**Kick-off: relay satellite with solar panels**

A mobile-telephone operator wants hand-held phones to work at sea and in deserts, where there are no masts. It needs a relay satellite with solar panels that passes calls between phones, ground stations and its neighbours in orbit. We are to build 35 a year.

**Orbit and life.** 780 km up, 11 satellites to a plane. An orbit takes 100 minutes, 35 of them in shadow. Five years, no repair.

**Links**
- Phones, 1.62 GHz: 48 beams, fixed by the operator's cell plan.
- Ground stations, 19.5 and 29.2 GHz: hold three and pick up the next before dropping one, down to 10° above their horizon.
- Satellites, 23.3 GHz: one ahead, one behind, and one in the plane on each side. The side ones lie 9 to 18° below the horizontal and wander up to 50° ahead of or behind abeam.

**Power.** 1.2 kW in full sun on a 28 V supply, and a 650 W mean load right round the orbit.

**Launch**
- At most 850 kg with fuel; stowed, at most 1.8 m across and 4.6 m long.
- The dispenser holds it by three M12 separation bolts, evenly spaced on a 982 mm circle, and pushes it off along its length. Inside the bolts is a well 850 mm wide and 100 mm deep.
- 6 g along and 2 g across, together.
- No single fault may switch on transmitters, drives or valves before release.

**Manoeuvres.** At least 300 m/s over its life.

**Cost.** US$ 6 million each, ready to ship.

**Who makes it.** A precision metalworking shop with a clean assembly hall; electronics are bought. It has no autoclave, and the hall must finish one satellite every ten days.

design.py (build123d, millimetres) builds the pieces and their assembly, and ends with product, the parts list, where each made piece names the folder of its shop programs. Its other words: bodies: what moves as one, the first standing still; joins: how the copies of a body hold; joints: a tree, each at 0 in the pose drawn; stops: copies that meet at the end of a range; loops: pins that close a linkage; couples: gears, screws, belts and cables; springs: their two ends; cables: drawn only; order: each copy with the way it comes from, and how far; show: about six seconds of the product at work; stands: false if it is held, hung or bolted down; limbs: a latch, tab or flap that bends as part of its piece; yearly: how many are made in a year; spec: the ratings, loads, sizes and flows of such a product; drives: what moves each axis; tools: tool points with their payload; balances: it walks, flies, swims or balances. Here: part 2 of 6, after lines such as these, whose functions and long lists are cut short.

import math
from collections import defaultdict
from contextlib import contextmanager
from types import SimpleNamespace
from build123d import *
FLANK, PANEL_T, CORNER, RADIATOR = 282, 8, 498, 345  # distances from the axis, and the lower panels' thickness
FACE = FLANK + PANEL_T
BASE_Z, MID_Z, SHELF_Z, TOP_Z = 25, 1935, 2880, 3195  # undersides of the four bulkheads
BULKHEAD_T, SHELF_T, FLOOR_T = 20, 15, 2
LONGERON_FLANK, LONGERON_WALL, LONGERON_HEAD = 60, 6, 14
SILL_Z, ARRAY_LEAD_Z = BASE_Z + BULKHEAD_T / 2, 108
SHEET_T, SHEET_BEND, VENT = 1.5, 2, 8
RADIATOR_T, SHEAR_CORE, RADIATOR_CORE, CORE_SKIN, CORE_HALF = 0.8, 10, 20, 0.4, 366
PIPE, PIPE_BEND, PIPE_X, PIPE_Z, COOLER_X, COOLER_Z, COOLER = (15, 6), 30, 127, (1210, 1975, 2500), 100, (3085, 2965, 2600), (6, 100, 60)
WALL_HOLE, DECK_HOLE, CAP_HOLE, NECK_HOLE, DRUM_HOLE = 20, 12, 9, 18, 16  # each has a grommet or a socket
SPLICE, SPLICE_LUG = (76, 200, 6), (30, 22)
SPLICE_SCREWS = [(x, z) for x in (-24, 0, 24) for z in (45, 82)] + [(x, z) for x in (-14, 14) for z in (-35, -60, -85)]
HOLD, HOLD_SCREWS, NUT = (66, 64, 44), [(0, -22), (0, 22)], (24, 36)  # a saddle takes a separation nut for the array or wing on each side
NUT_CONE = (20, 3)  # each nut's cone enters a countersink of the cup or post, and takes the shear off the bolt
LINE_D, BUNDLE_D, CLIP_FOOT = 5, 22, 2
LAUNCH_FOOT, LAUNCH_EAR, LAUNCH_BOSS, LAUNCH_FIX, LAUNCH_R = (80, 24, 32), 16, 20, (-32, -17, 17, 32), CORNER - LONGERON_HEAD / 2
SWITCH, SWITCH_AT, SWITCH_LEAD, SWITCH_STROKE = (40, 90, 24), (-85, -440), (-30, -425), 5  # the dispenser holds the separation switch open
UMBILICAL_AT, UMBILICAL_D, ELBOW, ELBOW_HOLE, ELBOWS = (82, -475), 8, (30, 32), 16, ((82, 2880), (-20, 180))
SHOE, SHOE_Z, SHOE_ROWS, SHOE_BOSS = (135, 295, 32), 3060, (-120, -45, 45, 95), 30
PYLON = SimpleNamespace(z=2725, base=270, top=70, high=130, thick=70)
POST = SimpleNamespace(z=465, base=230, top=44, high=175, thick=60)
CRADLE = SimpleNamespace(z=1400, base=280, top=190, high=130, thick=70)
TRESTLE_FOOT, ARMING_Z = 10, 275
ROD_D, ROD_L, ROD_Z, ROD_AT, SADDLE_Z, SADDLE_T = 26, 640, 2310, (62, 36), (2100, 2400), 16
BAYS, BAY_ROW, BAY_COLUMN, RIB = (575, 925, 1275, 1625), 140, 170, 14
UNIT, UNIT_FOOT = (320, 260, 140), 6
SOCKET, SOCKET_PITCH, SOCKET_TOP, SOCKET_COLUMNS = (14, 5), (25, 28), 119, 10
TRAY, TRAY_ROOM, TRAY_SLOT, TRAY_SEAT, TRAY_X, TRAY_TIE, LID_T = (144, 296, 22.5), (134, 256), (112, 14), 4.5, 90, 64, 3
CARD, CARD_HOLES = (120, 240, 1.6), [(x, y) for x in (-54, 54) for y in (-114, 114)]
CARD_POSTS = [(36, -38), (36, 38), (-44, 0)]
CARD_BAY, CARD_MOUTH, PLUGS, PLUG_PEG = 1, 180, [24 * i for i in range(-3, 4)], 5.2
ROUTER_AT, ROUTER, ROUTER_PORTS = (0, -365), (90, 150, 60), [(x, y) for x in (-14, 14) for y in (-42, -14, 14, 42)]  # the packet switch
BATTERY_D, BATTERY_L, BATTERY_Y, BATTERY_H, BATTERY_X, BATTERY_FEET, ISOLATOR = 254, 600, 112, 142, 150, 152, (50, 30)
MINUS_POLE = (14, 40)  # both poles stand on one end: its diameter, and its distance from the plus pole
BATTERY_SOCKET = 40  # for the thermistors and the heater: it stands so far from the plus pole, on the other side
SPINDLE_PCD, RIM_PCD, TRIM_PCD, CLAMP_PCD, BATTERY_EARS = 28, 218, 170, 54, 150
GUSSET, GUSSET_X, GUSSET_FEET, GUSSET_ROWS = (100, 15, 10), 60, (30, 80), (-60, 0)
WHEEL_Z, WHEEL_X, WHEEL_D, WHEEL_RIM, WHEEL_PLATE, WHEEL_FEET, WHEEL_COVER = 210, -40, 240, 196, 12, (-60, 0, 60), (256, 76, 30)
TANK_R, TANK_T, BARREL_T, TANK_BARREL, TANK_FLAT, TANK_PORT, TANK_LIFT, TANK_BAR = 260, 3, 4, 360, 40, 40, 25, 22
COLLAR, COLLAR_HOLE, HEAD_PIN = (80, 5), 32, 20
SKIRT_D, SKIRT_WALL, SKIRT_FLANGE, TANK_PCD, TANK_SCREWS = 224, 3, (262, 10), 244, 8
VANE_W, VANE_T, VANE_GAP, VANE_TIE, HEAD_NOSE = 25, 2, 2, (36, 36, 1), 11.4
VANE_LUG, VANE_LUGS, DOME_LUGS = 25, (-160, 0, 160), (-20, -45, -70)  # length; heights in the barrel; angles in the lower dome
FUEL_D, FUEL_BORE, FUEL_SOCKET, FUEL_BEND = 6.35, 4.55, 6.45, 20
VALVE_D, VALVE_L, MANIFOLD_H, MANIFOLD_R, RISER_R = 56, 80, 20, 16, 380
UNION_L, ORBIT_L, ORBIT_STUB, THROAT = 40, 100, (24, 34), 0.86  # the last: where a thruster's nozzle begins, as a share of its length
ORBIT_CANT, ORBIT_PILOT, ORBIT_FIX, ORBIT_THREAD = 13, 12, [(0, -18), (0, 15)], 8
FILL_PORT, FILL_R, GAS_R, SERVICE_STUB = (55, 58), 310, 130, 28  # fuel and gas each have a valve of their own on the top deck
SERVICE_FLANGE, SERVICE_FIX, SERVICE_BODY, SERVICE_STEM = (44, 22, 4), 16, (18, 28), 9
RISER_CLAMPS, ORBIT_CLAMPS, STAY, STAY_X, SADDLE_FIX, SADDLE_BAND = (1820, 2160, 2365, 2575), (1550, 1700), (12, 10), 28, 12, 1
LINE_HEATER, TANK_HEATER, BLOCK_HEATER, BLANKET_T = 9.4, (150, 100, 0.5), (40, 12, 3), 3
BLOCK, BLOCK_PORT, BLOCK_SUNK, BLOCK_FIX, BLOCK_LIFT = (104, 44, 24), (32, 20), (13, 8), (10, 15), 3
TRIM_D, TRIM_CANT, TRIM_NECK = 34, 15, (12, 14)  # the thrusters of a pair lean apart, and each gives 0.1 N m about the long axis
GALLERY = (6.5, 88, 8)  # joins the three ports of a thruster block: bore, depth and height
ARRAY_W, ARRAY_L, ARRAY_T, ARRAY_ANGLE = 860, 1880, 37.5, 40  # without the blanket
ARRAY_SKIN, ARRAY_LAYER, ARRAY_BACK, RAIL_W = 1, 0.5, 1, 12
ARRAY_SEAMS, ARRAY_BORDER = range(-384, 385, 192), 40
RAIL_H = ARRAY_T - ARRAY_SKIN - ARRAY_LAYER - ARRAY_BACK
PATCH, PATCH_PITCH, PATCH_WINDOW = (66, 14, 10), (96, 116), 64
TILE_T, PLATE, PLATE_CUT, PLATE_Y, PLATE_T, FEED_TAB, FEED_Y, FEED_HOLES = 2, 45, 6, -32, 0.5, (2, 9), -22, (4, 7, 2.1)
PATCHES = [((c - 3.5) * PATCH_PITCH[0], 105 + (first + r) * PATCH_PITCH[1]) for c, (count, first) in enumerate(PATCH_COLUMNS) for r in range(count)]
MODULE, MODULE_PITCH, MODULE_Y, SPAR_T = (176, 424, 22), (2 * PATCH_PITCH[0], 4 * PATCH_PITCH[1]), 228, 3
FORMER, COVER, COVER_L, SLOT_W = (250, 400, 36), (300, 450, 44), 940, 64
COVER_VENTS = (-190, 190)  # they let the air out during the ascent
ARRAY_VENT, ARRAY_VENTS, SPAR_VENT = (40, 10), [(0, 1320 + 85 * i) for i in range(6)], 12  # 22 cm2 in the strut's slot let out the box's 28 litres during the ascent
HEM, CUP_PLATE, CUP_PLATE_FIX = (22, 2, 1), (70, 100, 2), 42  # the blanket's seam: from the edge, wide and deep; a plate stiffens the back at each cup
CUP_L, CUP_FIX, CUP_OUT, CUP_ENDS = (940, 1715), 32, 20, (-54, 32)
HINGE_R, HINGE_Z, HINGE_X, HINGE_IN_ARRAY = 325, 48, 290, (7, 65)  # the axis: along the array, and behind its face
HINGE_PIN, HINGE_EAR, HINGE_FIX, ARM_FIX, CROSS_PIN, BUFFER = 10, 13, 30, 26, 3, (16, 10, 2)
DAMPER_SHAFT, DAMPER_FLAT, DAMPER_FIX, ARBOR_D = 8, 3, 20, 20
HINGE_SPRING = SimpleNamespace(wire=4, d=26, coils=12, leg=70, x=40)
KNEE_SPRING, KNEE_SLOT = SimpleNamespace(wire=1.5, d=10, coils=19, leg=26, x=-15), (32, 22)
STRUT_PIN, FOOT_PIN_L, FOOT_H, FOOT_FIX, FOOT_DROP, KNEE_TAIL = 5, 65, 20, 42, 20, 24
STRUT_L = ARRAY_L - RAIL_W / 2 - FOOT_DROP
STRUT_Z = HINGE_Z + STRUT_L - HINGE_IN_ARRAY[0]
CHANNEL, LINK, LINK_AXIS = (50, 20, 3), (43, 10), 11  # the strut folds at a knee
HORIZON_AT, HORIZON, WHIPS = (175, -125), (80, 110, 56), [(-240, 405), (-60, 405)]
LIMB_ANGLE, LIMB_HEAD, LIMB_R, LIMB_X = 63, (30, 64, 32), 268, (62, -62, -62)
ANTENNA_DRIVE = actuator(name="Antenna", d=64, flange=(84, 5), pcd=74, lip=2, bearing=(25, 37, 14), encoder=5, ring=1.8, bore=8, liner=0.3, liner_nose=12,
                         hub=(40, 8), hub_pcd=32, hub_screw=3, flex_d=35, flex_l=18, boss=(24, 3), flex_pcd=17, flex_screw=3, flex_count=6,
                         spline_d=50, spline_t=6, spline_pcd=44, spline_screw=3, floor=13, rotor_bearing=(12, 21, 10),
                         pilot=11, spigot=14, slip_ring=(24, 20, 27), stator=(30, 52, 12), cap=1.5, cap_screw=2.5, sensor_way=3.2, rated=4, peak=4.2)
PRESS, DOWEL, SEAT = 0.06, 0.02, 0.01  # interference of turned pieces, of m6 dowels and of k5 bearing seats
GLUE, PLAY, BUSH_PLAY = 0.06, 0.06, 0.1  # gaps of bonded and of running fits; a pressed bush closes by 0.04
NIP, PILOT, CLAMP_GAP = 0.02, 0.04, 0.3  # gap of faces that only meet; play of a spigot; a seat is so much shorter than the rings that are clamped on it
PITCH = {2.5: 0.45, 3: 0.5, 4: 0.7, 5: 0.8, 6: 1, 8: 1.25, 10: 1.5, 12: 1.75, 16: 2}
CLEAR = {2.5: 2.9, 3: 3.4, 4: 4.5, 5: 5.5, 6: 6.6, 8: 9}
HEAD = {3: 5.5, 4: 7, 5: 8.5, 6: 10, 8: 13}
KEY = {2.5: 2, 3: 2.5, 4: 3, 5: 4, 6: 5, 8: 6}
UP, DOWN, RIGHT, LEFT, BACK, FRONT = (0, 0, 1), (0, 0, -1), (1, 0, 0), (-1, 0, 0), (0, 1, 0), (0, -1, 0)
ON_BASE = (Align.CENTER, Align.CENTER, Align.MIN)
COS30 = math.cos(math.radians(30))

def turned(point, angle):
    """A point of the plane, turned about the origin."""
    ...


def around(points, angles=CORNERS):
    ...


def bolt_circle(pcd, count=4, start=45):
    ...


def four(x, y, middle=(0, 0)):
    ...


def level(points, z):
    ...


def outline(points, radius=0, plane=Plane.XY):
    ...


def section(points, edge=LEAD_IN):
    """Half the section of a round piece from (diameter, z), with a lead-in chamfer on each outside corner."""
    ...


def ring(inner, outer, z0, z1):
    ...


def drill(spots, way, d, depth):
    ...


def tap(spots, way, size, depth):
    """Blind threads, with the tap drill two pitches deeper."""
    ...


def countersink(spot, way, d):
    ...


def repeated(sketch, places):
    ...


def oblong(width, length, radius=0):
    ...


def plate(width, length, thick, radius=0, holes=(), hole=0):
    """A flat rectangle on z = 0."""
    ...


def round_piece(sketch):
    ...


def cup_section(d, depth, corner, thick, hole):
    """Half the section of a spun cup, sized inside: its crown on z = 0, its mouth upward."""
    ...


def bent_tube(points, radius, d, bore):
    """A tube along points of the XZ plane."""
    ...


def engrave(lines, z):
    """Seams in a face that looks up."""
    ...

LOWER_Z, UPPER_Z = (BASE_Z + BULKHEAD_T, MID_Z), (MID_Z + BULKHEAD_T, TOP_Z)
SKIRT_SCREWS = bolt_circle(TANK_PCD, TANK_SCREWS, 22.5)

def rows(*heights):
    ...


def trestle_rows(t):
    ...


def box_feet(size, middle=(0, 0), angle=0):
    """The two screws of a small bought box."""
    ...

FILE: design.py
def heat_pipe(heights, inner):
    """y is up the body and z out from its axis: from the heat source, out at 45 degrees, and along the radiator."""
    start, knee, end = heights
    low, high = inner + PIPE[1] / 2, RADIATOR - RADIATOR_T - PIPE[1] / 2
    with BuildPart() as piece:
        with BuildLine(Plane.YZ) as path:
            FilletPolyline((start, low), (knee, low), (knee + math.copysign(high - low, end - start), high), (end, high), radius=PIPE_BEND)
        with BuildSketch(Plane(path.line @ 0, x_dir=RIGHT, z_dir=path.line % 0)):
            RectangleRounded(*PIPE, 1.5)
        sweep(path=path.line)
    return piece.part


def make_radio_heat_pipe():
    return heat_pipe(PIPE_Z, FLANK)


def make_battery_heat_pipe():
    return heat_pipe(COOLER_Z, BATTERY_Y + BATTERY_D / 2 + COOLER[0])


# ======== Corner fittings: y up the body, z outward from the corner

def make_splice_plate():
    """The lug in its middle takes a hoist ring."""
    half = [(SPLICE[1] / 2, 0), (SPLICE[1] / 2, SPLICE[2]), (SPLICE_LUG[0] / 2, SPLICE[2]), (SPLICE_LUG[0] / 2, SPLICE_LUG[1])]
    with BuildPart() as piece:
        with BuildSketch(Plane.YZ) as side:
            Polygon(*half, *[(-y, z) for y, z in half[::-1]], align=None)
            fillet([v for v in side.vertices() if abs(v.X) < SPLICE_LUG[0] and v.Y > 1], 7)
        extrude(amount=SPLICE[0] / 2, both=True)
        drill(level(SPLICE_SCREWS, 0), UP, CLEAR[5], SPLICE[2])
        drill([(0, 0, 0)], UP, 10, SPLICE_LUG[1])
    return piece.part


def make_launch_foot():
    """z = 0 lies on the top deck, in line with the longeron's head."""
    with BuildPart() as piece:
        Box(LAUNCH_FOOT[0], LAUNCH_FOOT[1], LAUNCH_EAR, align=ON_BASE)
        Box(LAUNCH_BOSS, LAUNCH_FOOT[1], LAUNCH_FOOT[2], align=ON_BASE)
        drill([(x, 0, 0) for x in LAUNCH_FIX], UP, CLEAR[8], LAUNCH_EAR)
        drill([(0, 0, 0)], UP, 12, LAUNCH_FOOT[2])
    return piece.part


def make_launch_shoe():
    with BuildPart() as piece:
        with BuildSketch():
            RectangleRounded(SHOE[0], SHOE[1], 12)
        extrude(amount=SHOE[2])
        with BuildSketch(Plane.XY.offset(6)) as pockets:
            with GridLocations(62, 0, 2, 1):
                Rectangle(52, SHOE[1] - 30)
            Circle(SHOE_BOSS / 2, mode=Mode.SUBTRACT)
            fillet(pockets.vertices().filter_by(lambda v: abs(v.Y) > 1), 9)
        extrude(amount=SHOE[2], mode=Mode.SUBTRACT)
        drill(level(rows(*SHOE_ROWS), 0), UP, CLEAR[8], 6)
        drill([(0, 0, 0)], UP, 12, SHOE[2])
    return piece.part


def trestle(t, socket):
    """An A-frame on two feet, with a thread or a seat in its crown."""
    knee, crown, wall = t.base / 2 - 26, t.top / 2, 16
    side = [(t.base / 2, 0), (t.base / 2, TRESTLE_FOOT), (knee, TRESTLE_FOOT), (crown, t.high)]
    slope = (knee - crown) / (t.high - TRESTLE_FOOT)
    inset = wall * math.hypot(1, slope)
    head = min(t.high - 24, TRESTLE_FOOT + (knee - inset - 14) / slope)
    room = [(knee - inset - slope * (z - TRESTLE_FOOT), z) for z in (TRESTLE_FOOT + 2, head)]
    with BuildPart() as piece:
        with BuildSketch(Plane.YZ) as frame:
            Polygon(*side, *[(-y, z) for y, z in side[::-1]], align=None)
            fillet([v for v in frame.vertices() if abs(abs(v.X) - knee) < 1e-4], 9)
        extrude(amount=t.thick / 2, both=True)
        extrude(outline(room + [(-y, z) for y, z in room[::-1]], 9, Plane.YZ), t.thick, both=True, mode=Mode.SUBTRACT)
        drill(level(rows(*trestle_rows(t)), TRESTLE_FOOT), DOWN, CLEAR[5], TRESTLE_FOOT)
        drill([(0, 0, t.high)], DOWN, socket, t.high - head)
        if t is CRADLE:
            drill([(0, 0, 0)], UP, DECK_HOLE, TRESTLE_FOOT + 2)
            drill(level(ORBIT_FIX, t.high), DOWN, CLEAR[5], t.high - head)
            drill(level(ORBIT_FIX, 0), UP, HEAD[5] + 1, TRESTLE_FOOT + 2)  # the thruster's screws and their driver come in here
    return piece.part


def make_pylon():
    return trestle(PYLON, 12)


def make_launch_post():
    return trestle(POST, 16)


def make_thruster_bracket():
    return trestle(CRADLE, ORBIT_PILOT)


def make_launch_pin():
    return round_piece(section([(0, -20), (16 + PRESS, -20), (16 + PRESS, 0), (34, 0), (34, 8), (20, 8), (20, 32), (12, 42), (0, 42)]))


def make_rod_saddle():
    with BuildPart() as piece:
        with BuildSketch(Plane.XZ) as side:
            Polygon((-32, 0), (ROD_AT[0] + 20, 0), (ROD_AT[0] + 20, ROD_AT[1] + 20), (ROD_AT[0] - 20, ROD_AT[1] + 20), (ROD_AT[0] - 20, 10), (-32, 10), align=None)
            fillet([v for v in side.vertices() if v.Y > 20], 16)
            fillet([v for v in side.vertices() if abs(v.Y - 10) < 1e-4 and v.X > 0], 6)
            with Locations(ROD_AT):
                Circle(ROD_D / 2 + 0.1, mode=Mode.SUBTRACT)
        extrude(amount=SADDLE_T / 2, both=True)
        drill(level(rows(0), 10), DOWN, CLEAR[5], 10)
    return piece.part


def make_torque_rod():
    return round_piece(section([(0, -ROD_L / 2), (ROD_D, -ROD_L / 2), (ROD_D, ROD_L / 2), (0, ROD_L / 2)], 2))


HOLD_X = ARRAY_W / 2 + CUP_OUT  # the hold-downs' axes lie square to the faces, and cross over the corner
HOLD_CROSS = HOLD_X / COS30 - CORNER
STOWED_RAIL = HINGE_R + HINGE_IN_ARRAY[1] - ARRAY_SKIN - ARRAY_LAYER - RAIL_H / 2
NUT_FOOT = STOWED_RAIL + CUP_ENDS[0] - HOLD_X / COS30 / 2 - NUT[1] - NIP


def nut_frame(hand):
    return Pos(0, 0, HOLD_CROSS) * Rot(0, 60 * hand, 0) * Pos(0, 0, NUT_FOOT)


def make_hold_down_saddle():
    def flank(z):
        return (NUT_FOOT - (z - HOLD_CROSS) / 2) / COS30, z
    half = [(HOLD[0] / 2, 0), (HOLD[0] / 2, HOLD_CROSS + 2 * (NUT_FOOT - HOLD[0] / 2 * COS30)), flank(HOLD[2])]
    with BuildPart() as piece:
        extrude(outline(half + [(-x, z) for x, z in half[::-1]], plane=Plane.XZ), HOLD[1] / 2, both=True)
        drill(level(HOLD_SCREWS, 0), UP, CLEAR[5], HOLD[2])
        for hand in (-1, 1):
            tap([nut_frame(hand).position], (-hand * COS30, 0, -0.5), 10, 11)
    return piece.part


def make_separation_nut():
    base, top = NUT_CONE[0] - PLAY, NUT[1] + NUT_CONE[1]
    return round_piece(section([(0, -10), (10, -10), (10, 0), (NUT[0], 0), NUT, (base, NUT[1]), (base - 2 * NUT_CONE[1], top), (6, top), (6, NUT[1] - 12), (0, NUT[1] - 12)]))


def cable_clip(d):
    """A loop on a self-adhesive foot; the cable runs along y."""
    with BuildPart() as piece:
        Box(19, 19, CLIP_FOOT - 0.4, align=ON_BASE)
        with BuildSketch(Plane.XZ):
            with Locations((0, CLIP_FOOT + d / 2)):
                Circle(d / 2 + 1.2)
                Circle(d / 2, mode=Mode.SUBTRACT)
        extrude(amount=4, both=True)
    return piece.part


def small_box(size):
    """A bought box between two feet."""
    with BuildPart() as piece:
        Box(size[0], size[1], 6, align=ON_BASE)
        with BuildSketch():
            RectangleRounded(size[0], size[1] - 30, 6)
        extrude(amount=size[2])
        drill(level(box_feet(size), 0), UP, CLEAR[5], 6)
    return piece.part


def make_separation_switch():
    with BuildPart() as piece:
        add(small_box(SWITCH))
        Cylinder(4, LAUNCH_FOOT[2] + SWITCH_STROKE, align=ON_BASE)
    return piece.part


def make_umbilical_elbow():
    return round_piece(section([(0, -4), (ELBOW_HOLE - 0.2, -4), (ELBOW_HOLE - 0.2, 0), (ELBOW[0], 0), ELBOW, (0, ELBOW[1])], 1))


def make_packet_switch():
    """A port for each of the seven radios, and one socket for its supply and the serial bus."""
    with BuildPart() as piece:
        add(small_box(ROUTER))
        with Locations(*level(ROUTER_PORTS, ROUTER[2])):
            Cylinder(SOCKET[0] / 2, SOCKET[1], align=ON_BASE)
    return piece.part


LIMB_LENS = Pos(0, 0, 20) * Rot(0, LIMB_ANGLE, 0) * Pos(0, 0, 25)


def make_limb_head():
    """z points to Earth, x outward."""
    with BuildPart() as piece:
        add(small_box(LIMB_HEAD))
        with Locations(LIMB_LENS * Rot(180, 0, 0)):
            Cylinder(10, 25, align=ON_BASE)
            Cylinder(8, 1, align=ON_BASE, mode=Mode.SUBTRACT)
    return piece.part


def make_horizon_sensor():
    """Its own four heads only find the Earth after release; roll and pitch come from the limb heads."""
    with BuildPart() as piece:
        add(small_box(HORIZON))
        with Locations(*level(four(20, 20), HORIZON[2])):
            Cylinder(17, 26, align=ON_BASE)
        drill(level(four(20, 20), HORIZON[2] + 26), DOWN, 26, 14)
    return piece.part


# ======== Electronics, battery and wheel

def socket_spot(number):
    """Up the body from a unit's middle, and in from its panel."""
    row, column = divmod(number, SOCKET_COLUMNS)
    return SOCKET_PITCH[0] * (column - (SOCKET_COLUMNS - 1) / 2), SOCKET_TOP - SOCKET_PITCH[1] * row


def equipment_unit(sockets):
    """A finned box with so many sockets on each side."""
    with BuildPart() as piece:
        Box(2 * BAY_COLUMN + 18, 2 * BAY_ROW + 18, UNIT_FOOT, align=ON_BASE)
        Box(*UNIT, align=ON_BASE)
        with BuildSketch(Plane.XY.offset(UNIT[2])):
            with GridLocations(26, 0, 12, 1):
                Rectangle(16, UNIT[1])
        extrude(amount=-6, mode=Mode.SUBTRACT)
        with BuildSketch(Plane.YZ):
            with Locations(*map(socket_spot, range(sockets))):
                Circle(SOCKET[0] / 2)
        extrude(amount=UNIT[0] / 2 + SOCKET[1], both=True)
        drill(level(four(BAY_COLUMN, BAY_ROW), 0), UP, CLEAR[5], UNIT_FOOT)
    return piece.part


def make_card_tray():
    with BuildPart() as piece:
        with BuildSketch():
            RectangleRounded(TRAY[0], TRAY[1], 6)
        extrude(amount=TRAY[2])
        for length, floor in ((TRAY_ROOM[1], TRAY_SEAT), (TRAY_ROOM[1] - 42, FLOOR_T)):
            with BuildSketch(Plane.XY.offset(floor)):
                RectangleRounded(TRAY_ROOM[0], length, 9)
            extrude(amount=TRAY[2], mode=Mode.SUBTRACT)
        with BuildSketch(Plane.XY.offset(FLOOR_T)):  # the end walls are hollow
            with GridLocations(0, (TRAY[1] + TRAY_ROOM[1]) / 2, 1, 2):
                SlotOverall(*TRAY_SLOT)
        extrude(amount=TRAY[2], mode=Mode.SUBTRACT)
        with Locations(*CARD_POSTS):
            Cylinder(4, TRAY_SEAT, align=ON_BASE)
        with Locations((TRAY[0] / 2, 0, TRAY_SEAT)):
            Box(30, CARD_MOUTH, TRAY[2], align=ON_BASE, mode=Mode.SUBTRACT)  # the plugs come in here
        drill(level(CARD_HOLES, 0), UP, 3, TRAY_SEAT)
        drill(level(four(TRAY_TIE, BAY_ROW), 0), UP, CLEAR[5], TRAY[2])
    return piece.part


def make_tray_lid():
    return plate(TRAY[0], TRAY[1], LID_T, 6, four(TRAY_TIE, BAY_ROW), CLEAR[5])


def bare_card(*rows):
    """rows: the pins in one row of the socket in each slot. A socket has one locating peg, or two if it is long."""
    pegs = [(CARD[0] / 2 - PLUG_PEG, y + side * (1.5 * pins - 3.65)) for y, pins in zip(PLUGS, rows) if pins for side in ((-1, 1) if pins > 3 else (0,))]
    with BuildPart() as piece:
        add(plate(*CARD, 0, CARD_HOLES, 3.2))
        drill(level(pegs, 0), UP, 3, CARD[2])
    return piece.part


def make_drive_card():
    return bare_card(2, 0, 5, 0, 5)


def make_processor_card():
    return bare_card(2, 0, 0, 3)


def make_attitude_card():
    return bare_card(2, 4, 4, 4, 2, 2, 2)


def make_inhibit_card():
    return bare_card(2, 3, 4, 1, 2)


def make_battery():
    with BuildPart() as piece:
        Cylinder(BATTERY_D / 2, BATTERY_L)
        fillet(piece.edges().filter_by(GeomType.CIRCLE), 100)
        drill([(0, 0, BATTERY_L / 2)], DOWN, 10, 14)  # the plus pole
        with Locations((0, -MINUS_POLE[1], BATTERY_L / 2)):
            Cylinder(MINUS_POLE[0] / 2, ISOLATOR[1] + MINUS_POLE[0])
        with Locations((0, BATTERY_SOCKET, BATTERY_L / 2)):
            Cylinder(SOCKET[0] / 2, 2 * SOCKET[1])
    return piece.part


def make_battery_isolator():
    return round_piece(section([(0, -12), (10, -12), (10, 0), (ISOLATOR[0], 0), ISOLATOR, (0, ISOLATOR[1])]))


def make_battery_saddle():
    """Leads the battery's heat into a flat pipe on its +x face."""
    with BuildPart() as piece:
        with BuildSketch():
            with Locations((BATTERY_D / 2 + COOLER[0], 0)):
                Rectangle(30, COOLER[1], align=(Align.MAX, Align.CENTER))
            Circle(BATTERY_D / 2, mode=Mode.SUBTRACT)
        extrude(amount=COOLER[2] / 2, both=True)
    return piece.part


def half_ring():
    """Half of a clamp round the battery, on the +y side; the halves stand 1 apart."""
    with BuildSketch() as side:
        Circle(BATTERY_D / 2 + 10)
        Rectangle(2 * BATTERY_EARS + 20, 25)
        fillet([v for v in side.vertices() if abs(v.X) < BATTERY_EARS and abs(abs(v.Y) - 12.5) < 1e-4], 9)
        Circle(BATTERY_D / 2, mode=Mode.SUBTRACT)
        with Locations((0, 0.5)):
            Rectangle(2 * BATTERY_D, BATTERY_D, align=(Align.CENTER, Align.MIN), mode=Mode.INTERSECT)
    return side.sketch


def make_battery_cradle():
    foot = BATTERY_FEET + 10
    with BuildPart() as piece:
        with BuildSketch() as side:
            add(half_ring(), rotation=180)
            with Locations((0, 6 - BATTERY_H)):
                Rectangle(2 * foot, 12)
            with Locations((0, 30 - BATTERY_H)):
                Rectangle(200, 60)
            fillet([v for v in side.vertices() if abs(abs(v.X) - 100) < 1e-4 and v.Y > 6 - BATTERY_H], 9)
            Circle(BATTERY_D / 2, mode=Mode.SUBTRACT)
        extrude(amount=10, both=True)
        drill([(x, 12 - BATTERY_H, 0) for x in (-BATTERY_FEET, BATTERY_FEET)], FRONT, 6, 12)
        drill([(x, -0.5, 0) for x in (-BATTERY_EARS, BATTERY_EARS)], FRONT, 6, 12)
    return piece.part


def make_battery_clamp():
    with BuildPart() as piece:
        extrude(half_ring(), 10, both=True)
        drill([(x, 0.5, 0) for x in (-BATTERY_EARS, BATTERY_EARS)], BACK, CLEAR[6], 12)
    return piece.part


def make_wheel_plate():
    """The wheel's axis is z; the foot stands on the base bulkhead."""
    drop = WHEEL_Z - LOWER_Z[0]
    with BuildPart() as piece:
        with BuildSketch() as side:
            Circle(WHEEL_COVER[0] / 2 + 6)
            with Locations((0, -drop / 2)):
                Rectangle(150, drop)
            fillet([v for v in side.vertices() if abs(abs(v.X) - 75) < 1e-4 and v.Y > 1 - drop], 9)
        extrude(amount=-WHEEL_PLATE)
        drill([(0, 0, 0)], DOWN, 20, WHEEL_PLATE)
        drill(level(bolt_circle(SPINDLE_PCD, 3, 30), 0), DOWN, CLEAR[4], WHEEL_PLATE)
        drill([(0, 30, 0)], DOWN, CAP_HOLE, WHEEL_PLATE)
        drill([(x, y, 0) for x in (-GUSSET_X, GUSSET_X) for y in GUSSET_ROWS], DOWN, CLEAR[5], WHEEL_PLATE)
        tap([(x, -drop, -WHEEL_PLATE / 2) for x in WHEEL_FEET], BACK, 5, 12)
    return piece.part


def make_wheel_gusset():
    """Two of them brace the plate, so that its first mode lies well over the wheel's 100 Hz."""
    floor = LOWER_Z[0] - WHEEL_Z
    with BuildPart() as piece:
        extrude(outline([(0, floor), (GUSSET[0], floor), (GUSSET[0], floor + 20), (20, GUSSET[1]), (0, GUSSET[1])], 2), GUSSET[2] / 2, both=True)
        drill([(38, floor + 55, -GUSSET[2] / 2)], UP, 50, GUSSET[2])
        tap([(x, floor, 0) for x in GUSSET_FEET], BACK, 5, 12)
        tap([(0, y, 0) for y in GUSSET_ROWS], RIGHT, 5, 15)
    return piece.part


def make_wheel_spindle():
    seat, top = ANTENNA_DRIVE.bearing[0] + SEAT, 62 - CLAMP_GAP
    with BuildPart() as piece:
        revolve(section([(0, -5), (20 - PLAY, -5), (20 - PLAY, 0), (38, 0), (38, 14), (34, 14), (34, 30), (28 - GLUE, 30), (28 - GLUE, 48), (seat, 48), (seat, top), (0, top)]), Axis.Z)
        tap(level(bolt_circle(SPINDLE_PCD, 3, 30), 0), UP, 4, 10)
        tap([(0, 0, top)], DOWN, 5, 10)
    return piece.part


def make_wheel_retainer():
    with BuildPart() as piece:
        with BuildSketch():
            Circle(14.5)
            Circle(CLEAR[5] / 2, mode=Mode.SUBTRACT)
        extrude(amount=2)
    return piece.part


def make_flywheel():
    """The rim is shrunk on, and stays tight at full speed. The rotor is balanced to G1 by the length of the screws in its web."""
    bearing, pilot, flange, top = ANTENNA_DRIVE.bearing[1] + GLUE / 2, WHEEL_RIM + 0.1, RIM_PCD + 12, 62 - CLAMP_GAP
    with BuildPart() as piece:
        revolve(section([(pilot, 24), (pilot, 34), (flange, 34), (flange, 37), (70, 37), (70, top), (bearing, top), (bearing, 48), (bearing - 3, 48),
                         (bearing - 3, 46), (58 + GLUE, 46), (58 + GLUE, 32), (WHEEL_RIM - 12, 32), (WHEEL_RIM - 12, 24)]), Axis.Z)
        drill(level(bolt_circle(RIM_PCD, 6), 37), DOWN, CLEAR[4], 3)
        drill(level(bolt_circle(TRIM_PCD, 6, 15), 37), DOWN, 4, 5)
        tap(level(bolt_circle(CLAMP_PCD), top), DOWN, 3, 7)
    return piece.part


def make_wheel_clamp():
    """Holds the bearings' outer rings on the flywheel's lip."""
    with BuildPart() as piece:
        with BuildSketch():
            Circle(CLAMP_PCD / 2 + 6)
            Circle(ANTENNA_DRIVE.bearing[1] / 2 - 1.5, mode=Mode.SUBTRACT)
            with Locations(*bolt_circle(CLAMP_PCD)):
                Circle(CLEAR[3] / 2, mode=Mode.SUBTRACT)
        extrude(amount=2)
    return piece.part


def make_flywheel_rim():
    """Stores 27 N m s at 6000 rpm."""
    with BuildPart() as piece:
        revolve(ring(WHEEL_RIM, WHEEL_D, 4, 34), Axis.Z)
        tap(level(bolt_circle(RIM_PCD, 6), 34), DOWN, 4, 9)
    return piece.part


def make_wheel_cover():
    return round_piece(cup_section(*WHEEL_COVER, SHEET_T, VENT))


# ======== Propulsion

DOME_DROP = TANK_R - math.sqrt(TANK_R ** 2 - TANK_FLAT ** 2)
DOME_H = TANK_R - DOME_DROP
TANK_Z = UPPER_Z[0] + TANK_LIFT + TANK_T  # inside of the lower crown
TANK_TOP = TANK_Z + 2 * DOME_H + TANK_BARREL
VALVE_Z = MID_Z - 10 - VALVE_L
MANIFOLD_Z = VALVE_Z - MANIFOLD_H
DECK_TOP, HEAD_TOP = TOP_Z + SHELF_T, SHELF_Z + SHELF_T + COLLAR[1] + 8
RISER_PATH = [(MANIFOLD_R, MANIFOLD_Z + 6), (MANIFOLD_R, MANIFOLD_Z - 40), (RISER_R, MANIFOLD_Z - 40), (RISER_R, DECK_TOP + BLOCK_LIFT - UNION_L + 6)]

SERVICE_Z = DECK_TOP + BLOCK_LIFT - SERVICE_STUB + 6
FILL_PATH = [(FILL_PORT[0], VALVE_Z + FILL_PORT[1] + 6), (FILL_PORT[0], VALVE_Z + 20), (FILL_R, VALVE_Z + 20), (FILL_R, SERVICE_Z)]
GAS_PATH = [(0, HEAD_TOP - 6), (0, HEAD_TOP + 30), (GAS_R, HEAD_TOP + 30), (GAS_R, SERVICE_Z)]
ORBIT_PATH = [(0, MANIFOLD_Z + 6), (0, MANIFOLD_Z - 55), (RISER_R, MANIFOLD_Z - 55), (RISER_R, CRADLE.z), (CORNER + CRADLE.high - ORBIT_STUB[1] + 8, CRADLE.z)]


def make_tank_dome():
    with BuildPart() as piece:
        with BuildSketch(Plane.XZ):
            with Locations((0, DOME_H)):
                Circle(TANK_R + TANK_T)
            Polygon((TANK_PORT / 2, -TANK_T), (2 * TANK_R, -TANK_T), (2 * TANK_R, DOME_H), (TANK_PORT / 2, DOME_H), align=None, mode=Mode.INTERSECT)
            with BuildSketch(mode=Mode.SUBTRACT):
                with Locations((0, DOME_H)):
                    Circle(TANK_R)
                Rectangle(4 * TANK_R, TANK_R, align=(Align.CENTER, Align.MIN), mode=Mode.INTERSECT)
        revolve(axis=Axis.Z)
    return piece.part


def make_tank_barrel():
    return round_piece(section([(2 * TANK_R, 0), (2 * (TANK_R + BARREL_T), 0), (2 * (TANK_R + BARREL_T), TANK_BARREL), (2 * TANK_R, TANK_BARREL)], 0))


def make_tank_foot():
    """The outlet; z = 0 is the top of the middle bulkhead, in which its spigot centres the tank."""
    spigot, port, low, top = 30 - PLAY, TANK_PORT - 0.2, -BULKHEAD_T - 10, TANK_LIFT + TANK_T + VANE_GAP
    return round_piece(section([(FUEL_SOCKET, low), (spigot, low), (spigot, TANK_LIFT - 6), (2 * TANK_FLAT, TANK_LIFT - 6), (2 * TANK_FLAT, TANK_LIFT), (port, TANK_LIFT), (port, top), (FUEL_SOCKET, top)]))


def make_tank_skirt():
    """Carries the full tank well out on its dome; z = 0 lies on the middle bulkhead."""
    def seat(d):
        return d, TANK_LIFT + TANK_T + DOME_H - math.sqrt((TANK_R + TANK_T) ** 2 - d * d / 4) - NIP
    inner = SKIRT_D - 2 * SKIRT_WALL
    with BuildPart() as piece:
        revolve(section([(inner, 0), (SKIRT_FLANGE[0], 0), SKIRT_FLANGE, (SKIRT_D, SKIRT_FLANGE[1]), seat(SKIRT_D), seat(inner)], 0.3), Axis.Z)
        drill(level(SKIRT_SCREWS, 0), UP, 6, SKIRT_FLANGE[1])
    return piece.part


def make_tank_vane():
    """Wicks the weightless fuel along the wall to the outlet; y = 0 is the tank's middle. Its lugs set the gap, and are welded to the wall."""
    with BuildPart() as piece:
        with BuildSketch():
            for inset, mode in ((VANE_GAP, Mode.ADD), (VANE_GAP + VANE_W, Mode.SUBTRACT)):
                SlotCenterToCenter(TANK_BARREL, 2 * (TANK_R - inset), 90, mode=mode)
            with Locations(*[Pos(0, y) for y in VANE_LUGS], *[Location((0, -TANK_BARREL / 2), angle) for angle in DOME_LUGS]):
                with Locations((TANK_R, 0)):
                    Rectangle(4 * VANE_GAP, VANE_LUG)
            SlotCenterToCenter(TANK_BARREL, 2 * (TANK_R - NIP), 90, mode=Mode.INTERSECT)
            with Locations((6, 0)):
                Rectangle(TANK_R, 2 * (DOME_H - VANE_GAP) + TANK_BARREL, align=(Align.MIN, Align.CENTER), mode=Mode.INTERSECT)
        extrude(amount=VANE_T)
    return piece.part


def make_vane_tie():
    """Joins the vanes' upper ends, and is centred by the nose of the tank's head."""
    return plate(*VANE_TIE, 8, [(0, 0)], HEAD_NOSE + 0.3)


def make_tank_head():
    """The gas port. It slides in its collar as the tank grows under pressure."""
    port, reach, pin = TANK_PORT - 0.2, HEAD_TOP - TANK_TOP - TANK_T, HEAD_PIN - BUSH_PLAY
    return round_piece(section([(FUEL_SOCKET, -TANK_T - 6), (HEAD_NOSE - 3, -TANK_T - 6), (HEAD_NOSE, -TANK_T - 4), (HEAD_NOSE, -TANK_T), (port, -TANK_T), (port, 0), (2 * TANK_FLAT, 0), (2 * TANK_FLAT, 6), (pin, 6), (pin, reach), (FUEL_SOCKET, reach)]))


def make_tank_collar():
    """It is bonded over the shelf's wide hole, wherever the welded tank's head has come to stand."""
    return round_piece(ring(HEAD_PIN, COLLAR[0], 0, COLLAR[1]))


def make_tank_heater():
    with BuildPart() as piece:
        revolve(section([(2 * (TANK_R + BARREL_T + out), side * TANK_HEATER[1] / 2) for out, side in ((0, -1), (TANK_HEATER[2], -1), (TANK_HEATER[2], 1), (0, 1))], 0), Axis.Z, TANK_HEATER[0])
    return piece.part


def tank_blanket(opening):
    """Half of the tank's insulation; z = 0 is the tank's middle, where the heaters' leads come in."""
    inner = TANK_R + BARREL_T + TANK_HEATER[2]
    with BuildPart() as piece:
        with BuildSketch(Plane.XZ):
            for radius, mode in ((inner + BLANKET_T, Mode.ADD), (inner, Mode.SUBTRACT)):
                SlotCenterToCenter(TANK_BARREL, 2 * radius, 90, mode=mode)
            with Locations((opening / 2, 3)):
                Rectangle(TANK_R, 2 * TANK_R, align=(Align.MIN, Align.MIN), mode=Mode.INTERSECT)
        revolve(axis=Axis.Z)
    return piece.part


def make_latch_valve():
    """The branch toward +x lies on the tank's side of the seat."""
    (out, mouth), branch = FILL_PORT, VALVE_L - 11
    with BuildPart() as piece:
        revolve(section([(FUEL_BORE, 0), (VALVE_D, 0), (VALVE_D, 50), (36, 56), (36, VALVE_L), (FUEL_D, VALVE_L), (FUEL_D, VALVE_L + 8), (FUEL_BORE, VALVE_L + 8)], 0), Axis.Z)
        with Locations(Plane((10, 0, branch), z_dir=RIGHT)):
            Cylinder(6, out - 10, align=ON_BASE)
        with Locations((out, 0, mouth)):
            Cylinder(7, branch + 8 - mouth, align=ON_BASE)
        drill([(0, 0, branch)], RIGHT, FUEL_BORE - 0.5, out)
        drill([(out, 0, mouth)], UP, FUEL_BORE, branch + 3 - mouth)
        drill([(out, 0, mouth)], UP, FUEL_SOCKET, 6)
    return piece.part


def make_manifold():
    with BuildPart() as piece:
        revolve(section([(FUEL_SOCKET, 0), (VALVE_D, 0), (VALVE_D, MANIFOLD_H), (VALVE_D - 10, MANIFOLD_H), (VALVE_D - 10, 6), (FUEL_SOCKET, 6)]), Axis.Z)
        drill(level(around([(0, -MANIFOLD_R)]), 0), UP, FUEL_SOCKET, 6)
    return piece.part


def make_fuel_riser():
    return bent_tube(RISER_PATH, FUEL_BEND, FUEL_D, FUEL_BORE)


def make_orbit_line():
    return bent_tube(ORBIT_PATH, FUEL_BEND, FUEL_D, FUEL_BORE)


def make_fill_line():
    return bent_tube(FILL_PATH, FUEL_BEND, FUEL_D, FUEL_BORE)


def make_gas_line():
    return bent_tube(GAS_PATH, FUEL_BEND, FUEL_D, FUEL_BORE)


def stay(reach):
    """Stands inside a longeron's head at y = 0, passes the harness, and lies beside the lines up to reach from the body's axis."""
    head, seat = CORNER - LONGERON_HEAD, LINE_HEATER / 2 + NIP
    edge = [(STAY_X - STAY[0] / 2, 0), (STAY_X - STAY[0] / 2, 54), (seat, 80), (seat, head - reach + 8)]
    with BuildPart() as piece:
        with BuildSketch() as plan:
            add(outline(edge + [(x + STAY[0], y + 4 * (0 < i < 3)) for i, (x, y) in enumerate(edge)][::-1]))
            fillet([v for v in plan.vertices() if 1 < v.Y < edge[-1][1] - 1], 9)
        extrude(amount=STAY[1] / 2, both=True)
        tap([(STAY_X, 0, 0)], BACK, 5, 13)
        drill([(seat, head - r - SADDLE_FIX, 0) for r in (RISER_R, FILL_R) if r >= reach], RIGHT, 4, STAY[0])
    return piece.part


def make_line_bracket():
    return stay(RISER_R)


def make_long_line_bracket():
    return stay(FILL_R)


def make_line_clamp():
    """Presses a line that runs along z onto the bracket on its +x side."""
    r = LINE_HEATER / 2
    with BuildPart() as piece:
        with BuildSketch():
            for radius, mode in ((r + SADDLE_BAND, Mode.ADD), (r, Mode.SUBTRACT)):
                Circle(radius, mode=mode)
                Rectangle(2 * r, 2 * radius, align=(Align.MIN, Align.CENTER), mode=mode)
            with Locations((r + NIP, -r)):
                Rectangle(SADDLE_BAND, SADDLE_FIX, align=(Align.MAX, Align.MAX))
                Rectangle(2 * r, 6 * r, align=(Align.MIN, Align.CENTER), mode=Mode.SUBTRACT)
        extrude(amount=STAY[1] / 2, both=True)
        drill([(0, -SADDLE_FIX, 0)], RIGHT, CLEAR[4], 2 * r)
    return piece.part


def line_heater(path, bare=6.5):
    """Tape and insulation round a line, wound right up to its sockets once they are welded."""
    first, last = (Vector(a) + (Vector(b) - Vector(a)).normalized() * back for (a, b), back in ((path[:2], 6.5), (path[:-3:-1], bare)))
    return bent_tube([(first.X, first.Y), *path[1:-1], (last.X, last.Y)], FUEL_BEND, LINE_HEATER, FUEL_D + 0.04)


def make_fuel_union():
    """Reaches from a thruster block down through the deck, to where the riser can be welded."""
    return round_piece(section([(FUEL_BORE, 6), (FUEL_D, 6), (FUEL_D, 0), (8.6, 0), (8.6, -UNION_L), (FUEL_SOCKET, -UNION_L), (FUEL_SOCKET, 6 - UNION_L), (FUEL_BORE, 6 - UNION_L)], 0))


def trim_frame(hand):
    return Pos(hand * BLOCK_PORT[0], 0, BLOCK_PORT[1]) * Rot(0, hand * TRIM_CANT, 0)


def make_thruster_block():
    slope = math.tan(math.radians(TRIM_CANT))
    half = [(BLOCK[0] / 2, 0), (BLOCK[0] / 2, BLOCK_PORT[1] - (BLOCK[0] / 2 - BLOCK_PORT[0]) * slope), (BLOCK_PORT[0] - (BLOCK[2] - BLOCK_PORT[1]) / slope, BLOCK[2])]
    with BuildPart() as piece:
        extrude(outline(half + [(-x, z) for x, z in half[::-1]], plane=Plane.XZ), BLOCK[1] / 2, both=True)
        drill(level(four(*BLOCK_FIX), 0), UP, CLEAR[5], BLOCK[2])
        for hand in (-1, 1):
            drill([trim_frame(hand).position], -Plane(trim_frame(hand)).z_dir, FUEL_SOCKET, BLOCK_SUNK[0])
        drill([(0, 0, 0)], UP, FUEL_SOCKET, BLOCK_SUNK[1])
        drill([(BLOCK[0] / 2, 0, GALLERY[2])], LEFT, *GALLERY[:2])
    return piece.part


def make_gallery_plug():
    return round_piece(section([(0, -4), (GALLERY[0] - 0.1, -4), (GALLERY[0] - 0.1, 0), (9, 0), (9, 7), (0, 7)], 0.3))


def make_service_valve():
    """Its flange stands on insulating washers; its stem hangs free through the top deck, and its line is welded in below."""
    d, high = SERVICE_BODY
    with BuildPart() as piece:
        add(plate(*SERVICE_FLANGE, 5, [(-SERVICE_FIX, 0), (SERVICE_FIX, 0)], CLEAR[5]))
        revolve(section([(0, -SERVICE_STUB), (SERVICE_STEM, -SERVICE_STUB), (SERVICE_STEM, 0), (d, 0), (d, high / 2), (d - 4, high / 2), (d - 4, high), (0, high)], 0), Axis.Z)
        drill([(0, 0, -SERVICE_STUB)], UP, FUEL_BORE, SERVICE_STUB + 10)
        drill([(0, 0, -SERVICE_STUB)], UP, FUEL_SOCKET, 6)
    return piece.part


def make_valve_hood():
    (d, high), outer, low = SERVICE_BODY, SERVICE_FLANGE[1], SERVICE_FLANGE[2]
    return round_piece(section([(d + GLUE, low), (outer, low), (outer, high + 2), (0, high + 2), (0, high), (d + GLUE, high)]))


def thruster(d, length, inlet, lift=0):
    """Valve, catalyst bed and nozzle along z."""
    valve, bed, throat, end = (lift + share * length for share in (0.5, 0.8, THROAT, 1))
    return round_piece(section(inlet + [(d, lift), (d, valve), (8, valve), (8, valve + 8), (0.6 * d, valve + 8), (0.6 * d, bed), (5, throat), (0.5 * d, end), (0.5 * d - 2, end), (1.5, throat), (1.5, 4)], 0))


def make_trim_thruster():
    """Its neck leaves the torch room all round the weld."""
    return thruster(TRIM_D, 60, [(FUEL_BORE, 4), (FUEL_BORE, -6), (FUEL_D, -6), (FUEL_D, 0), (TRIM_NECK[0], 0), TRIM_NECK], TRIM_NECK[1])


def make_orbit_thruster():
    """Its inlet reaches through the bracket's crown, to where the line can be welded. The nozzle leans toward -y, the Earth end."""
    (seat, inlet), pilot, throat = ORBIT_STUB, ORBIT_PILOT - PLAY, Pos(0, 0, THROAT * ORBIT_L)
    straight = thruster(48, ORBIT_L, [(FUEL_SOCKET, 4), (FUEL_SOCKET, -inlet), (9, -inlet), (9, -seat), (pilot, -seat), (pilot, 0)])
    nozzle = (throat.inverse() * straight).split(Plane.XY, Keep.TOP)
    with BuildPart() as piece:
        add(straight)
        split(bisect_by=Plane(throat), keep=Keep.BOTTOM)
        with Locations(throat):
            Sphere(3.5)
            add(nozzle, rotation=(ORBIT_CANT, 0, 0))
        drill([(throat * Pos(0, 0, -5)).position], UP, 1.6, 10)
        tap(level(ORBIT_FIX, 0), UP, 5, ORBIT_THREAD)
    return piece.part


# ======== Arrays: x across, y from the hinged edge to the tip, z out of the radiating face

RAIL_Z = -ARRAY_SKIN - ARRAY_LAYER
RAIL_X, BAR_SPAN = (ARRAY_W - RAIL_W) / 2, ARRAY_W - 2 * RAIL_W
ARM_SCREWS = [(side * HINGE_X + x, RAIL_W / 2) for side in (-1, 1) for x in (-ARM_FIX, ARM_FIX)]
TIP_SCREWS = [(x, ARRAY_L - RAIL_W / 2) for x in (-FOOT_FIX, FOOT_FIX)]
ARRAY_LEAD, FORMER_LEAD = (0, 130), (0, COVER_L - FORMER[1] / 2 + 20)
HINGE_REACH, HINGE_RISE = HINGE_IN_ARRAY[1] - ARRAY_T, HINGE_R - FACE
MODULE_ROWS = [MODULE_Y + row * MODULE_PITCH[1] for row in range(4)]
ARRAY_LINES = [((x, 0), (x, ARRAY_L)) for x in ARRAY_SEAMS] + [((-ARRAY_W / 2, ARRAY_L - ARRAY_BORDER), (ARRAY_W / 2, ARRAY_L - ARRAY_BORDER))]


def array_sheet(thick, cut=None):
    with BuildPart() as piece:
        with BuildSketch():
            Rectangle(ARRAY_W, ARRAY_L, align=(Align.CENTER, Align.MIN))
        extrude(amount=-thick)
        if cut:
            extrude(cut, -thick, mode=Mode.SUBTRACT)
    return piece.part


def make_array_face():
    with BuildPart() as piece:
        add(array_sheet(ARRAY_SKIN, repeated(oblong(PATCH[0] + 0.6, PATCH_WINDOW), [Pos(x, y + PATCH[1] / 2 + 0.3 - PATCH_WINDOW / 2) for x, y in PATCHES])))
        engrave(ARRAY_LINES, 0)
    return piece.part


def make_patch_layer():
    """The radiators' ground plane, with a hole round each feed."""
    with BuildSketch() as holes:
        with Locations(*[(x, y + FEED_Y) for x, y in PATCHES]):
            Circle(FEED_HOLES[1] / 2)
    return array_sheet(ARRAY_LAYER, holes.sketch)


PLATE_SCREWS = [p for at in CUP_L for p in four(RAIL_X, CUP_PLATE_FIX, (0, at))]


def make_array_back():
    with BuildSketch() as holes:
        with Locations(*ARM_SCREWS, *TIP_SCREWS):
            Circle(CLEAR[4] / 2 + 0.5)
        with Locations(*PLATE_SCREWS):
            Circle(CLEAR[4] / 2)
        with Locations(ARRAY_LEAD, FORMER_LEAD):
            Circle(9)
        with Locations(*ARRAY_VENTS):
            SlotOverall(*ARRAY_VENT)
    return array_sheet(ARRAY_BACK, holes.sketch)


def make_array_blanket():
    with BuildSketch() as cuts:
        with Locations((0, ARRAY_L)):
            Rectangle(SLOT_W, 2 * (ARRAY_L - COVER_L - COVER[1] / 2 - 30))  # the strut folds into this slot
            Rectangle(2 * FOOT_FIX + 30, 90)
        with Locations((0, COVER_L)):
            Rectangle(COVER[0] + 27, COVER[1] + 27)
        with Locations((-HINGE_X, 0), (HINGE_X, 0)):
            Rectangle(2 * ARM_FIX + 20, 50)
        with Locations(ARRAY_LEAD):
            Circle(13)
        with Locations(*[(side * ARRAY_W / 2, y) for side in (-1, 1) for y in CUP_L]):
            Rectangle(2 * CUP_PLATE[0] + 2, CUP_PLATE[1] + 2)
    with BuildPart() as piece:
        add(array_sheet(BLANKET_T, cuts.sketch))
        with BuildSketch(Plane.XY.offset(-BLANKET_T)):
            with Locations((0, ARRAY_L / 2)):
                for inset, mode in ((HEM[0], Mode.ADD), (HEM[0] + HEM[1], Mode.SUBTRACT)):
                    Rectangle(ARRAY_W - 2 * inset, ARRAY_L - 2 * inset, mode=mode)
        extrude(amount=HEM[2], mode=Mode.SUBTRACT)
    return piece.part


def make_cup_plate():
    """Its +x edge lies on the array's."""
    return plate(*CUP_PLATE, 6, [((CUP_PLATE[0] - RAIL_W) / 2, y) for y in (-CUP_PLATE_FIX, CUP_PLATE_FIX)], CLEAR[4])


def patch_core():
    """The hollow under the tile's bar."""
    with BuildPart() as core:
        with BuildSketch():
            RectangleRounded(PATCH[0] - 2 * TILE_T, PATCH[1] - 2 * TILE_T, 1)
        extrude(amount=PATCH[2] - TILE_T, taper=1)
        fillet(core.edges().group_by(Axis.Z)[-1], 0.5)
    return core.part


def make_radiating_patch():
    """A radiator's dielectric tile; y = 0 is the middle of its bar."""
    with BuildPart() as piece:
        with BuildSketch():
            with Locations((0, PATCH[1] / 2)):
                RectangleRounded(PATCH[0], PATCH_WINDOW - 0.6, 2, align=(Align.CENTER, Align.MAX))
        extrude(amount=TILE_T)
        with BuildSketch(Plane.XY.offset(TILE_T)):
            RectangleRounded(PATCH[0], PATCH[1], 2)
        extrude(amount=PATCH[2] - TILE_T, taper=1)
        fillet(piece.edges().group_by(Axis.Z)[-1], 1.5)
        add(patch_core(), mode=Mode.SUBTRACT)
        drill([(0, FEED_Y, 0)], UP, FEED_HOLES[0], TILE_T)
    return piece.part


PLATE_OUTLINE = [(side * x, PLATE_Y + side * y) for side in (1, -1) for x, y in ((PLATE / 2, -PLATE / 2), (PLATE / 2, PLATE / 2 - PLATE_CUT), (PLATE / 2 - PLATE_CUT, PLATE / 2))]
TAB_ROOT = FEED_Y + 1.5 * PLATE_T  # the tab is cut free from here toward the plate's middle, and bent down at a radius of one thickness
TAB_WINDOW = (FEED_TAB[0] + 2, FEED_TAB[1] + 2)


def make_patch_plate():
    """Drawn where it lies on the tile."""
    with BuildPart() as piece:
        with BuildSketch():
            add(outline(PLATE_OUTLINE, 1))
            with Locations((0, TAB_ROOT)):
                Rectangle(*TAB_WINDOW, align=(Align.CENTER, Align.MAX), mode=Mode.SUBTRACT)
        extrude(amount=PLATE_T)
        with BuildSketch(Plane.YZ):
            with Locations((TAB_ROOT, -PLATE_T)):
                Circle(2 * PLATE_T)
                Circle(PLATE_T, mode=Mode.SUBTRACT)
                Rectangle(2, 2, align=(Align.MAX, Align.MIN), mode=Mode.INTERSECT)
            with Locations((FEED_Y, -PLATE_T)):
                Rectangle(PLATE_T, FEED_TAB[1] - PLATE_T, align=(Align.CENTER, Align.MAX))
        extrude(amount=FEED_TAB[0] / 2, both=True)
    return piece.part


def make_transceiver_module():
    """It serves two columns of four radiators; z = 0 lies on the ground plane."""
    with BuildPart() as piece:
        add(plate(*MODULE, 4))
        drill([(side * PATCH_PITCH[0] / 2, (row - 1.5 - side / 4) * PATCH_PITCH[1], 0) for side in (-1, 1) for row in range(4)], UP, FEED_HOLES[2], FEED_TAB[1])
    return piece.part


def make_side_rail():
    with BuildPart() as piece:
        Box(RAIL_W, ARRAY_L, RAIL_H, align=(Align.CENTER, Align.MIN, Align.CENTER))
        drill([(RAIL_W / 2, at + y, 0) for at in CUP_L for y in (-CUP_FIX, CUP_FIX)], LEFT, 5, RAIL_W)
        tap([(0, y, -RAIL_H / 2) for x, y in PLATE_SCREWS if x > 0], UP, 4, 9)
    return piece.part


def end_rail(screws):
    with BuildPart() as piece:
        Box(BAR_SPAN, RAIL_W, RAIL_H)
        tap([(x, 0, -RAIL_H / 2) for x, _ in screws], UP, 5, 12)
    return piece.part


def make_hinge_rail():
    return end_rail(ARM_SCREWS)


def make_tip_rail():
    return end_rail(TIP_SCREWS)


def make_array_spar():
    with BuildPart() as piece:
        Box(SPAR_T, ARRAY_L - 2 * RAIL_W, RAIL_H, align=ON_BASE)
        drill([(-SPAR_T / 2, y - ARRAY_L / 2, MODULE[2] + 1) for y in MODULE_ROWS], RIGHT, CAP_HOLE, SPAR_T)
        drill([(-SPAR_T / 2, y + (MODULE_PITCH[1] - ARRAY_L) / 2, RAIL_H / 2) for y in MODULE_ROWS[:-1]], RIGHT, SPAR_VENT, SPAR_T)
    return piece.part


def cover_hump(grow):
    with BuildPart() as hump:
        for z, lean in ((0, 0), (COVER[2] - 1 + grow, 16)):
            with BuildSketch(Plane.XY.offset(z)):
                RectangleRounded(COVER[0] + 2 * (grow - lean), COVER[1] + 2 * (grow - lean), 26 + grow - lean)
        loft()
        fillet(hump.edges().group_by(Axis.Z)[-1], 5 + grow)
    return hump.part


def make_beam_former_cover():
    """Its flange lies on z = 0."""
    with BuildPart() as piece:
        with BuildSketch():
            Rectangle(COVER[0] + 26, COVER[1] + 26)
        extrude(amount=1)
        add(cover_hump(1))
        add(cover_hump(0), mode=Mode.SUBTRACT)
        drill([(0, y, COVER[2]) for y in COVER_VENTS], DOWN, VENT, 2)
    return piece.part


def make_hold_down_cup():
    """x points away from the array's edge. Stowed, its low end sits on a separation nut, into which the catcher's bolt is screwed."""
    low, high = CUP_ENDS
    with BuildPart() as piece:
        with BuildSketch() as plan:
            Rectangle(8, 2 * CUP_FIX + 18, align=(Align.MIN, Align.CENTER))
            Rectangle(CUP_OUT, 38, align=(Align.MIN, Align.CENTER))
            fillet([v for v in plan.vertices() if abs(v.X - 8) < 1e-4 and abs(v.Y) < 20], 6.5)
            with Locations((CUP_OUT, 0)):
                Circle(19)
        extrude(amount=RAIL_H / 2, both=True)
        with Locations((CUP_OUT, 0, low)):
            Cylinder(17, high - low, align=ON_BASE)
        drill([(CUP_OUT, 0, high)], DOWN, 12 - PITCH[12], high - low)
        drill([(CUP_OUT, 0, high)], DOWN, 12, 18)
        countersink((CUP_OUT, 0, low), UP, NUT_CONE[0])
        drill([(8, y, 0) for y in (-CUP_FIX, CUP_FIX)], LEFT, CLEAR[5], 8)
    return piece.part


def bolt_catcher(stud, reach, head=26):
    """The key goes in through its crown."""
    with BuildPart() as piece:
        revolve(section([(0, 5 - reach), (6, 5 - reach), (6, -14), (stud, -14), (stud, 0), (head, 0), (head, 16), (0, 16)]), Axis.Z)
        with BuildSketch(Plane.XY.offset(16)):
            RegularPolygon(KEY[6] / 2, 6, major_radius=False)
        extrude(amount=-6, mode=Mode.SUBTRACT)
    return piece.part


def bracket(width, foot, thick, ears, radius, rise, reach=0):
    """A foot on z = 0 from y = foot[0] to foot[1], with ears (x0, x1) round an axis at y = reach, z = rise."""
    with BuildPart() as piece:
        with Locations((0, sum(foot) / 2)):
            Box(width, foot[1] - foot[0], thick, align=ON_BASE)
        for x0, x1 in ears:
            with BuildSketch(Plane.YZ.offset(x0)):
                with Locations((reach, rise)):
                    Circle(radius)
                with Locations((reach, rise / 2)):
                    Rectangle(2 * radius, rise)
            extrude(amount=x1 - x0)
    return piece.part


def make_hinge_base():
    """The pin's axis lies over y = 0."""
    drop = SILL_Z - HINGE_Z
    with BuildPart() as piece:
        add(bracket(2 * HINGE_FIX + 16, (drop - 8, HINGE_EAR), 6, [(-20, -9), (9, 20)], HINGE_EAR, HINGE_RISE))
        drill([(-20, 0, HINGE_RISE)], RIGHT, 14, 40)
        drill([(x, drop, 0) for x in (-HINGE_FIX, HINGE_FIX)], UP, CLEAR[5], 6)
        tap([(-20, 0, HINGE_RISE - DAMPER_FIX)], RIGHT, 4, 7)
    return piece.part


def make_hinge_arm():
    """Its heel lands on the base's rubber buffer as the strut comes straight."""
    sole = 6 + BUFFER[2] - HINGE_RISE
    with BuildPart() as piece:
        add(bracket(2 * ARM_FIX + 14, (-HINGE_EAR, HINGE_EAR), 4, [(-8, 8)], HINGE_EAR, HINGE_REACH))
        heel = [(HINGE_EAR, 0)] + [turned(p, 180 - ARRAY_ANGLE) for p in ((-20, sole), (-10, sole), turned((HINGE_EAR, 0), -44))]
        extrude(outline([(y, z + HINGE_REACH) for y, z in [(0, 0)] + heel], plane=Plane.YZ), 8, both=True)
        fillet([e for e in piece.edges().filter_by(Axis.X) if (e.center() - Vector(0, HINGE_EAR, HINGE_REACH)).length < 1e-3], 8.5)
        drill([(-8, 0, HINGE_REACH)], RIGHT, HINGE_PIN, 16)
        drill([(0, -HINGE_EAR, HINGE_REACH)], BACK, CROSS_PIN - DOWEL, 2 * HINGE_EAR + 8)
        drill([(x, HINGE_IN_ARRAY[0] - RAIL_W / 2, 0) for x in (-ARM_FIX, ARM_FIX)], UP, CLEAR[5], 4)
    return piece.part


def make_hinge_bush():
    return round_piece(section([(HINGE_PIN, 8.3), (14 + PRESS, 8.3), (14 + PRESS, 20), (18, 20), (18, 21), (HINGE_PIN, 21)], 0.3))


def make_hinge_pin():
    """Its head keeps the spring on the arbor; the flat on its tail drives the damper."""
    head, body, tail = spring_ends(HINGE_SPRING)[1] + 4, HINGE_PIN - BUSH_PLAY, DAMPER_SHAFT - PLAY
    with BuildPart() as piece:
        revolve(section([(0, -40), (tail, -40), (tail, -21.5), (body, -21.5), (body, 21.5), (ARBOR_D, 21.5), (ARBOR_D, head), (HINGE_SPRING.d, head), (HINGE_SPRING.d, head + 4), (0, head + 4)], 0.3), Axis.Z)
        with Locations((DAMPER_FLAT, 0, -40)):
            Box(5, 10, 17, align=(Align.MIN, Align.CENTER, Align.MIN), mode=Mode.SUBTRACT)
        drill([(*turned((0, -HINGE_PIN / 2), ARRAY_ANGLE), 0)], (*turned((0, 1), ARRAY_ANGLE), 0), CROSS_PIN, HINGE_PIN)
    return piece.part


def make_damper_case():
    """Its lug, toward +x, is screwed to the hinge base."""
    with BuildPart() as piece:
        with BuildSketch(Plane.XY.offset(-20)):
            with Locations((DAMPER_FIX / 2 + 5, 0)):
                SlotCenterToCenter(DAMPER_FIX - 10, 10)
            Circle(10, mode=Mode.SUBTRACT)
        extrude(amount=-4)
        revolve(section([(18.4, -20), (2 * HINGE_EAR, -20), (2 * HINGE_EAR, -43), (8.4, -43), (8.4, -41.05), (14, -41.05), (14, -23.45), (8.4, -23.45), (8.4, -21.8), (18.4, -21.8)], 0), Axis.Z)
        drill([(DAMPER_FIX, 0, -20)], DOWN, CLEAR[4], 4)
    return piece.part


def make_damper_rotor():
    with BuildPart() as piece:
        with BuildSketch(Plane.XY.offset(-41)):
            Circle(6.98)
            Circle(DAMPER_SHAFT / 2, mode=Mode.SUBTRACT)
            with Locations((DAMPER_FLAT + PLAY / 2, 0)):
                Rectangle(2, 7, align=(Align.MIN, Align.CENTER))
        extrude(amount=17.5)
    return piece.part


def spring_leg(s, y, z, sense):
    """Root and tip of a leg that leaves the coil at a tangent and passes through (y, z); sense 1: the wire runs on anticlockwise."""
    start = math.atan2(z, y) - sense * math.acos(s.d / 2 / math.hypot(y, z))
    return [turned(p, math.degrees(start)) for p in ((s.d / 2, 0), (s.d / 2, sense * s.leg))]


def leg_on_face(s, z, way, sense):
    """A leg whose tip presses on the face at z, on the side way of the axis."""
    z -= math.copysign(s.wire / 2 - 0.12, z)
    return spring_leg(s, way * math.sqrt(s.d ** 2 / 4 + s.leg ** 2 - z * z), z, sense)


def spring_ends(s):
    return s.x + s.wire / 2, s.x + (s.coils + 0.5) * s.wire


HINGE_SPRING.legs = [leg_on_face(HINGE_SPRING, -HINGE_RISE, 1, 1), [turned(p, ARRAY_ANGLE) for p in leg_on_face(HINGE_SPRING, HINGE_REACH - BLANKET_T, 1, -1)]]
KNEE_SPRING.legs = [leg_on_face(KNEE_SPRING, LINK_AXIS - CHANNEL[2], -1, 1), spring_leg(KNEE_SPRING, KNEE_SLOT[1] - 2, -(LINK[1] + KNEE_SPRING.wire) / 2, -1)]


def torsion_spring(s):
    with BuildPart() as piece:
        with BuildSketch(Plane.YZ.offset(s.x - 0.1)):
            Circle((s.d + s.wire) / 2 + 0.1)
            Circle((s.d - s.wire) / 2 - 0.1, mode=Mode.SUBTRACT)
        extrude(amount=(s.coils + 1) * s.wire + 0.2)
        for x, (root, tip) in zip(spring_ends(s), s.legs):
            with Locations(Plane((x, *root), z_dir=(0, tip[0] - root[0], tip[1] - root[1]))):
                Cylinder(s.wire / 2, s.leg, align=ON_BASE)
    return piece.part


def make_hinge_spring():
    """y is up the body and z outward."""
    return torsion_spring(HINGE_SPRING)


def make_knee_spring():
    """Drives the knee past the latch's ramp and onto its stop."""
    return torsion_spring(KNEE_SPRING)


def make_strut_foot():
    gap = CHANNEL[0] / 2 + 0.3
    with BuildPart() as piece:
        add(bracket(2 * FOOT_FIX + 14, (-9, FOOT_DROP + 6), 4, [(-gap - 7, -gap), (gap, gap + 7)], 9, FOOT_H))
        drill([(-gap - 7, 0, FOOT_H)], RIGHT, STRUT_PIN - DOWEL, 2 * gap + 14)
        drill([(x, FOOT_DROP, 0) for x in (-FOOT_FIX, FOOT_FIX)], UP, CLEAR[5], 4)
    return piece.part


STRUT_ROOT = (STRUT_Z, FACE + FOOT_H)  # up the body, and outward
STRUT_TIP = tuple(a + b for a, b in zip((HINGE_Z, HINGE_R), turned((STRUT_L - HINGE_IN_ARRAY[0], HINGE_REACH - FOOT_H), ARRAY_ANGLE)))
KNEE_BEND = 0.1  # degrees by which each link stops short of straight
LINK_L = math.dist(STRUT_ROOT, STRUT_TIP) / 2 / math.cos(math.radians(KNEE_BEND))
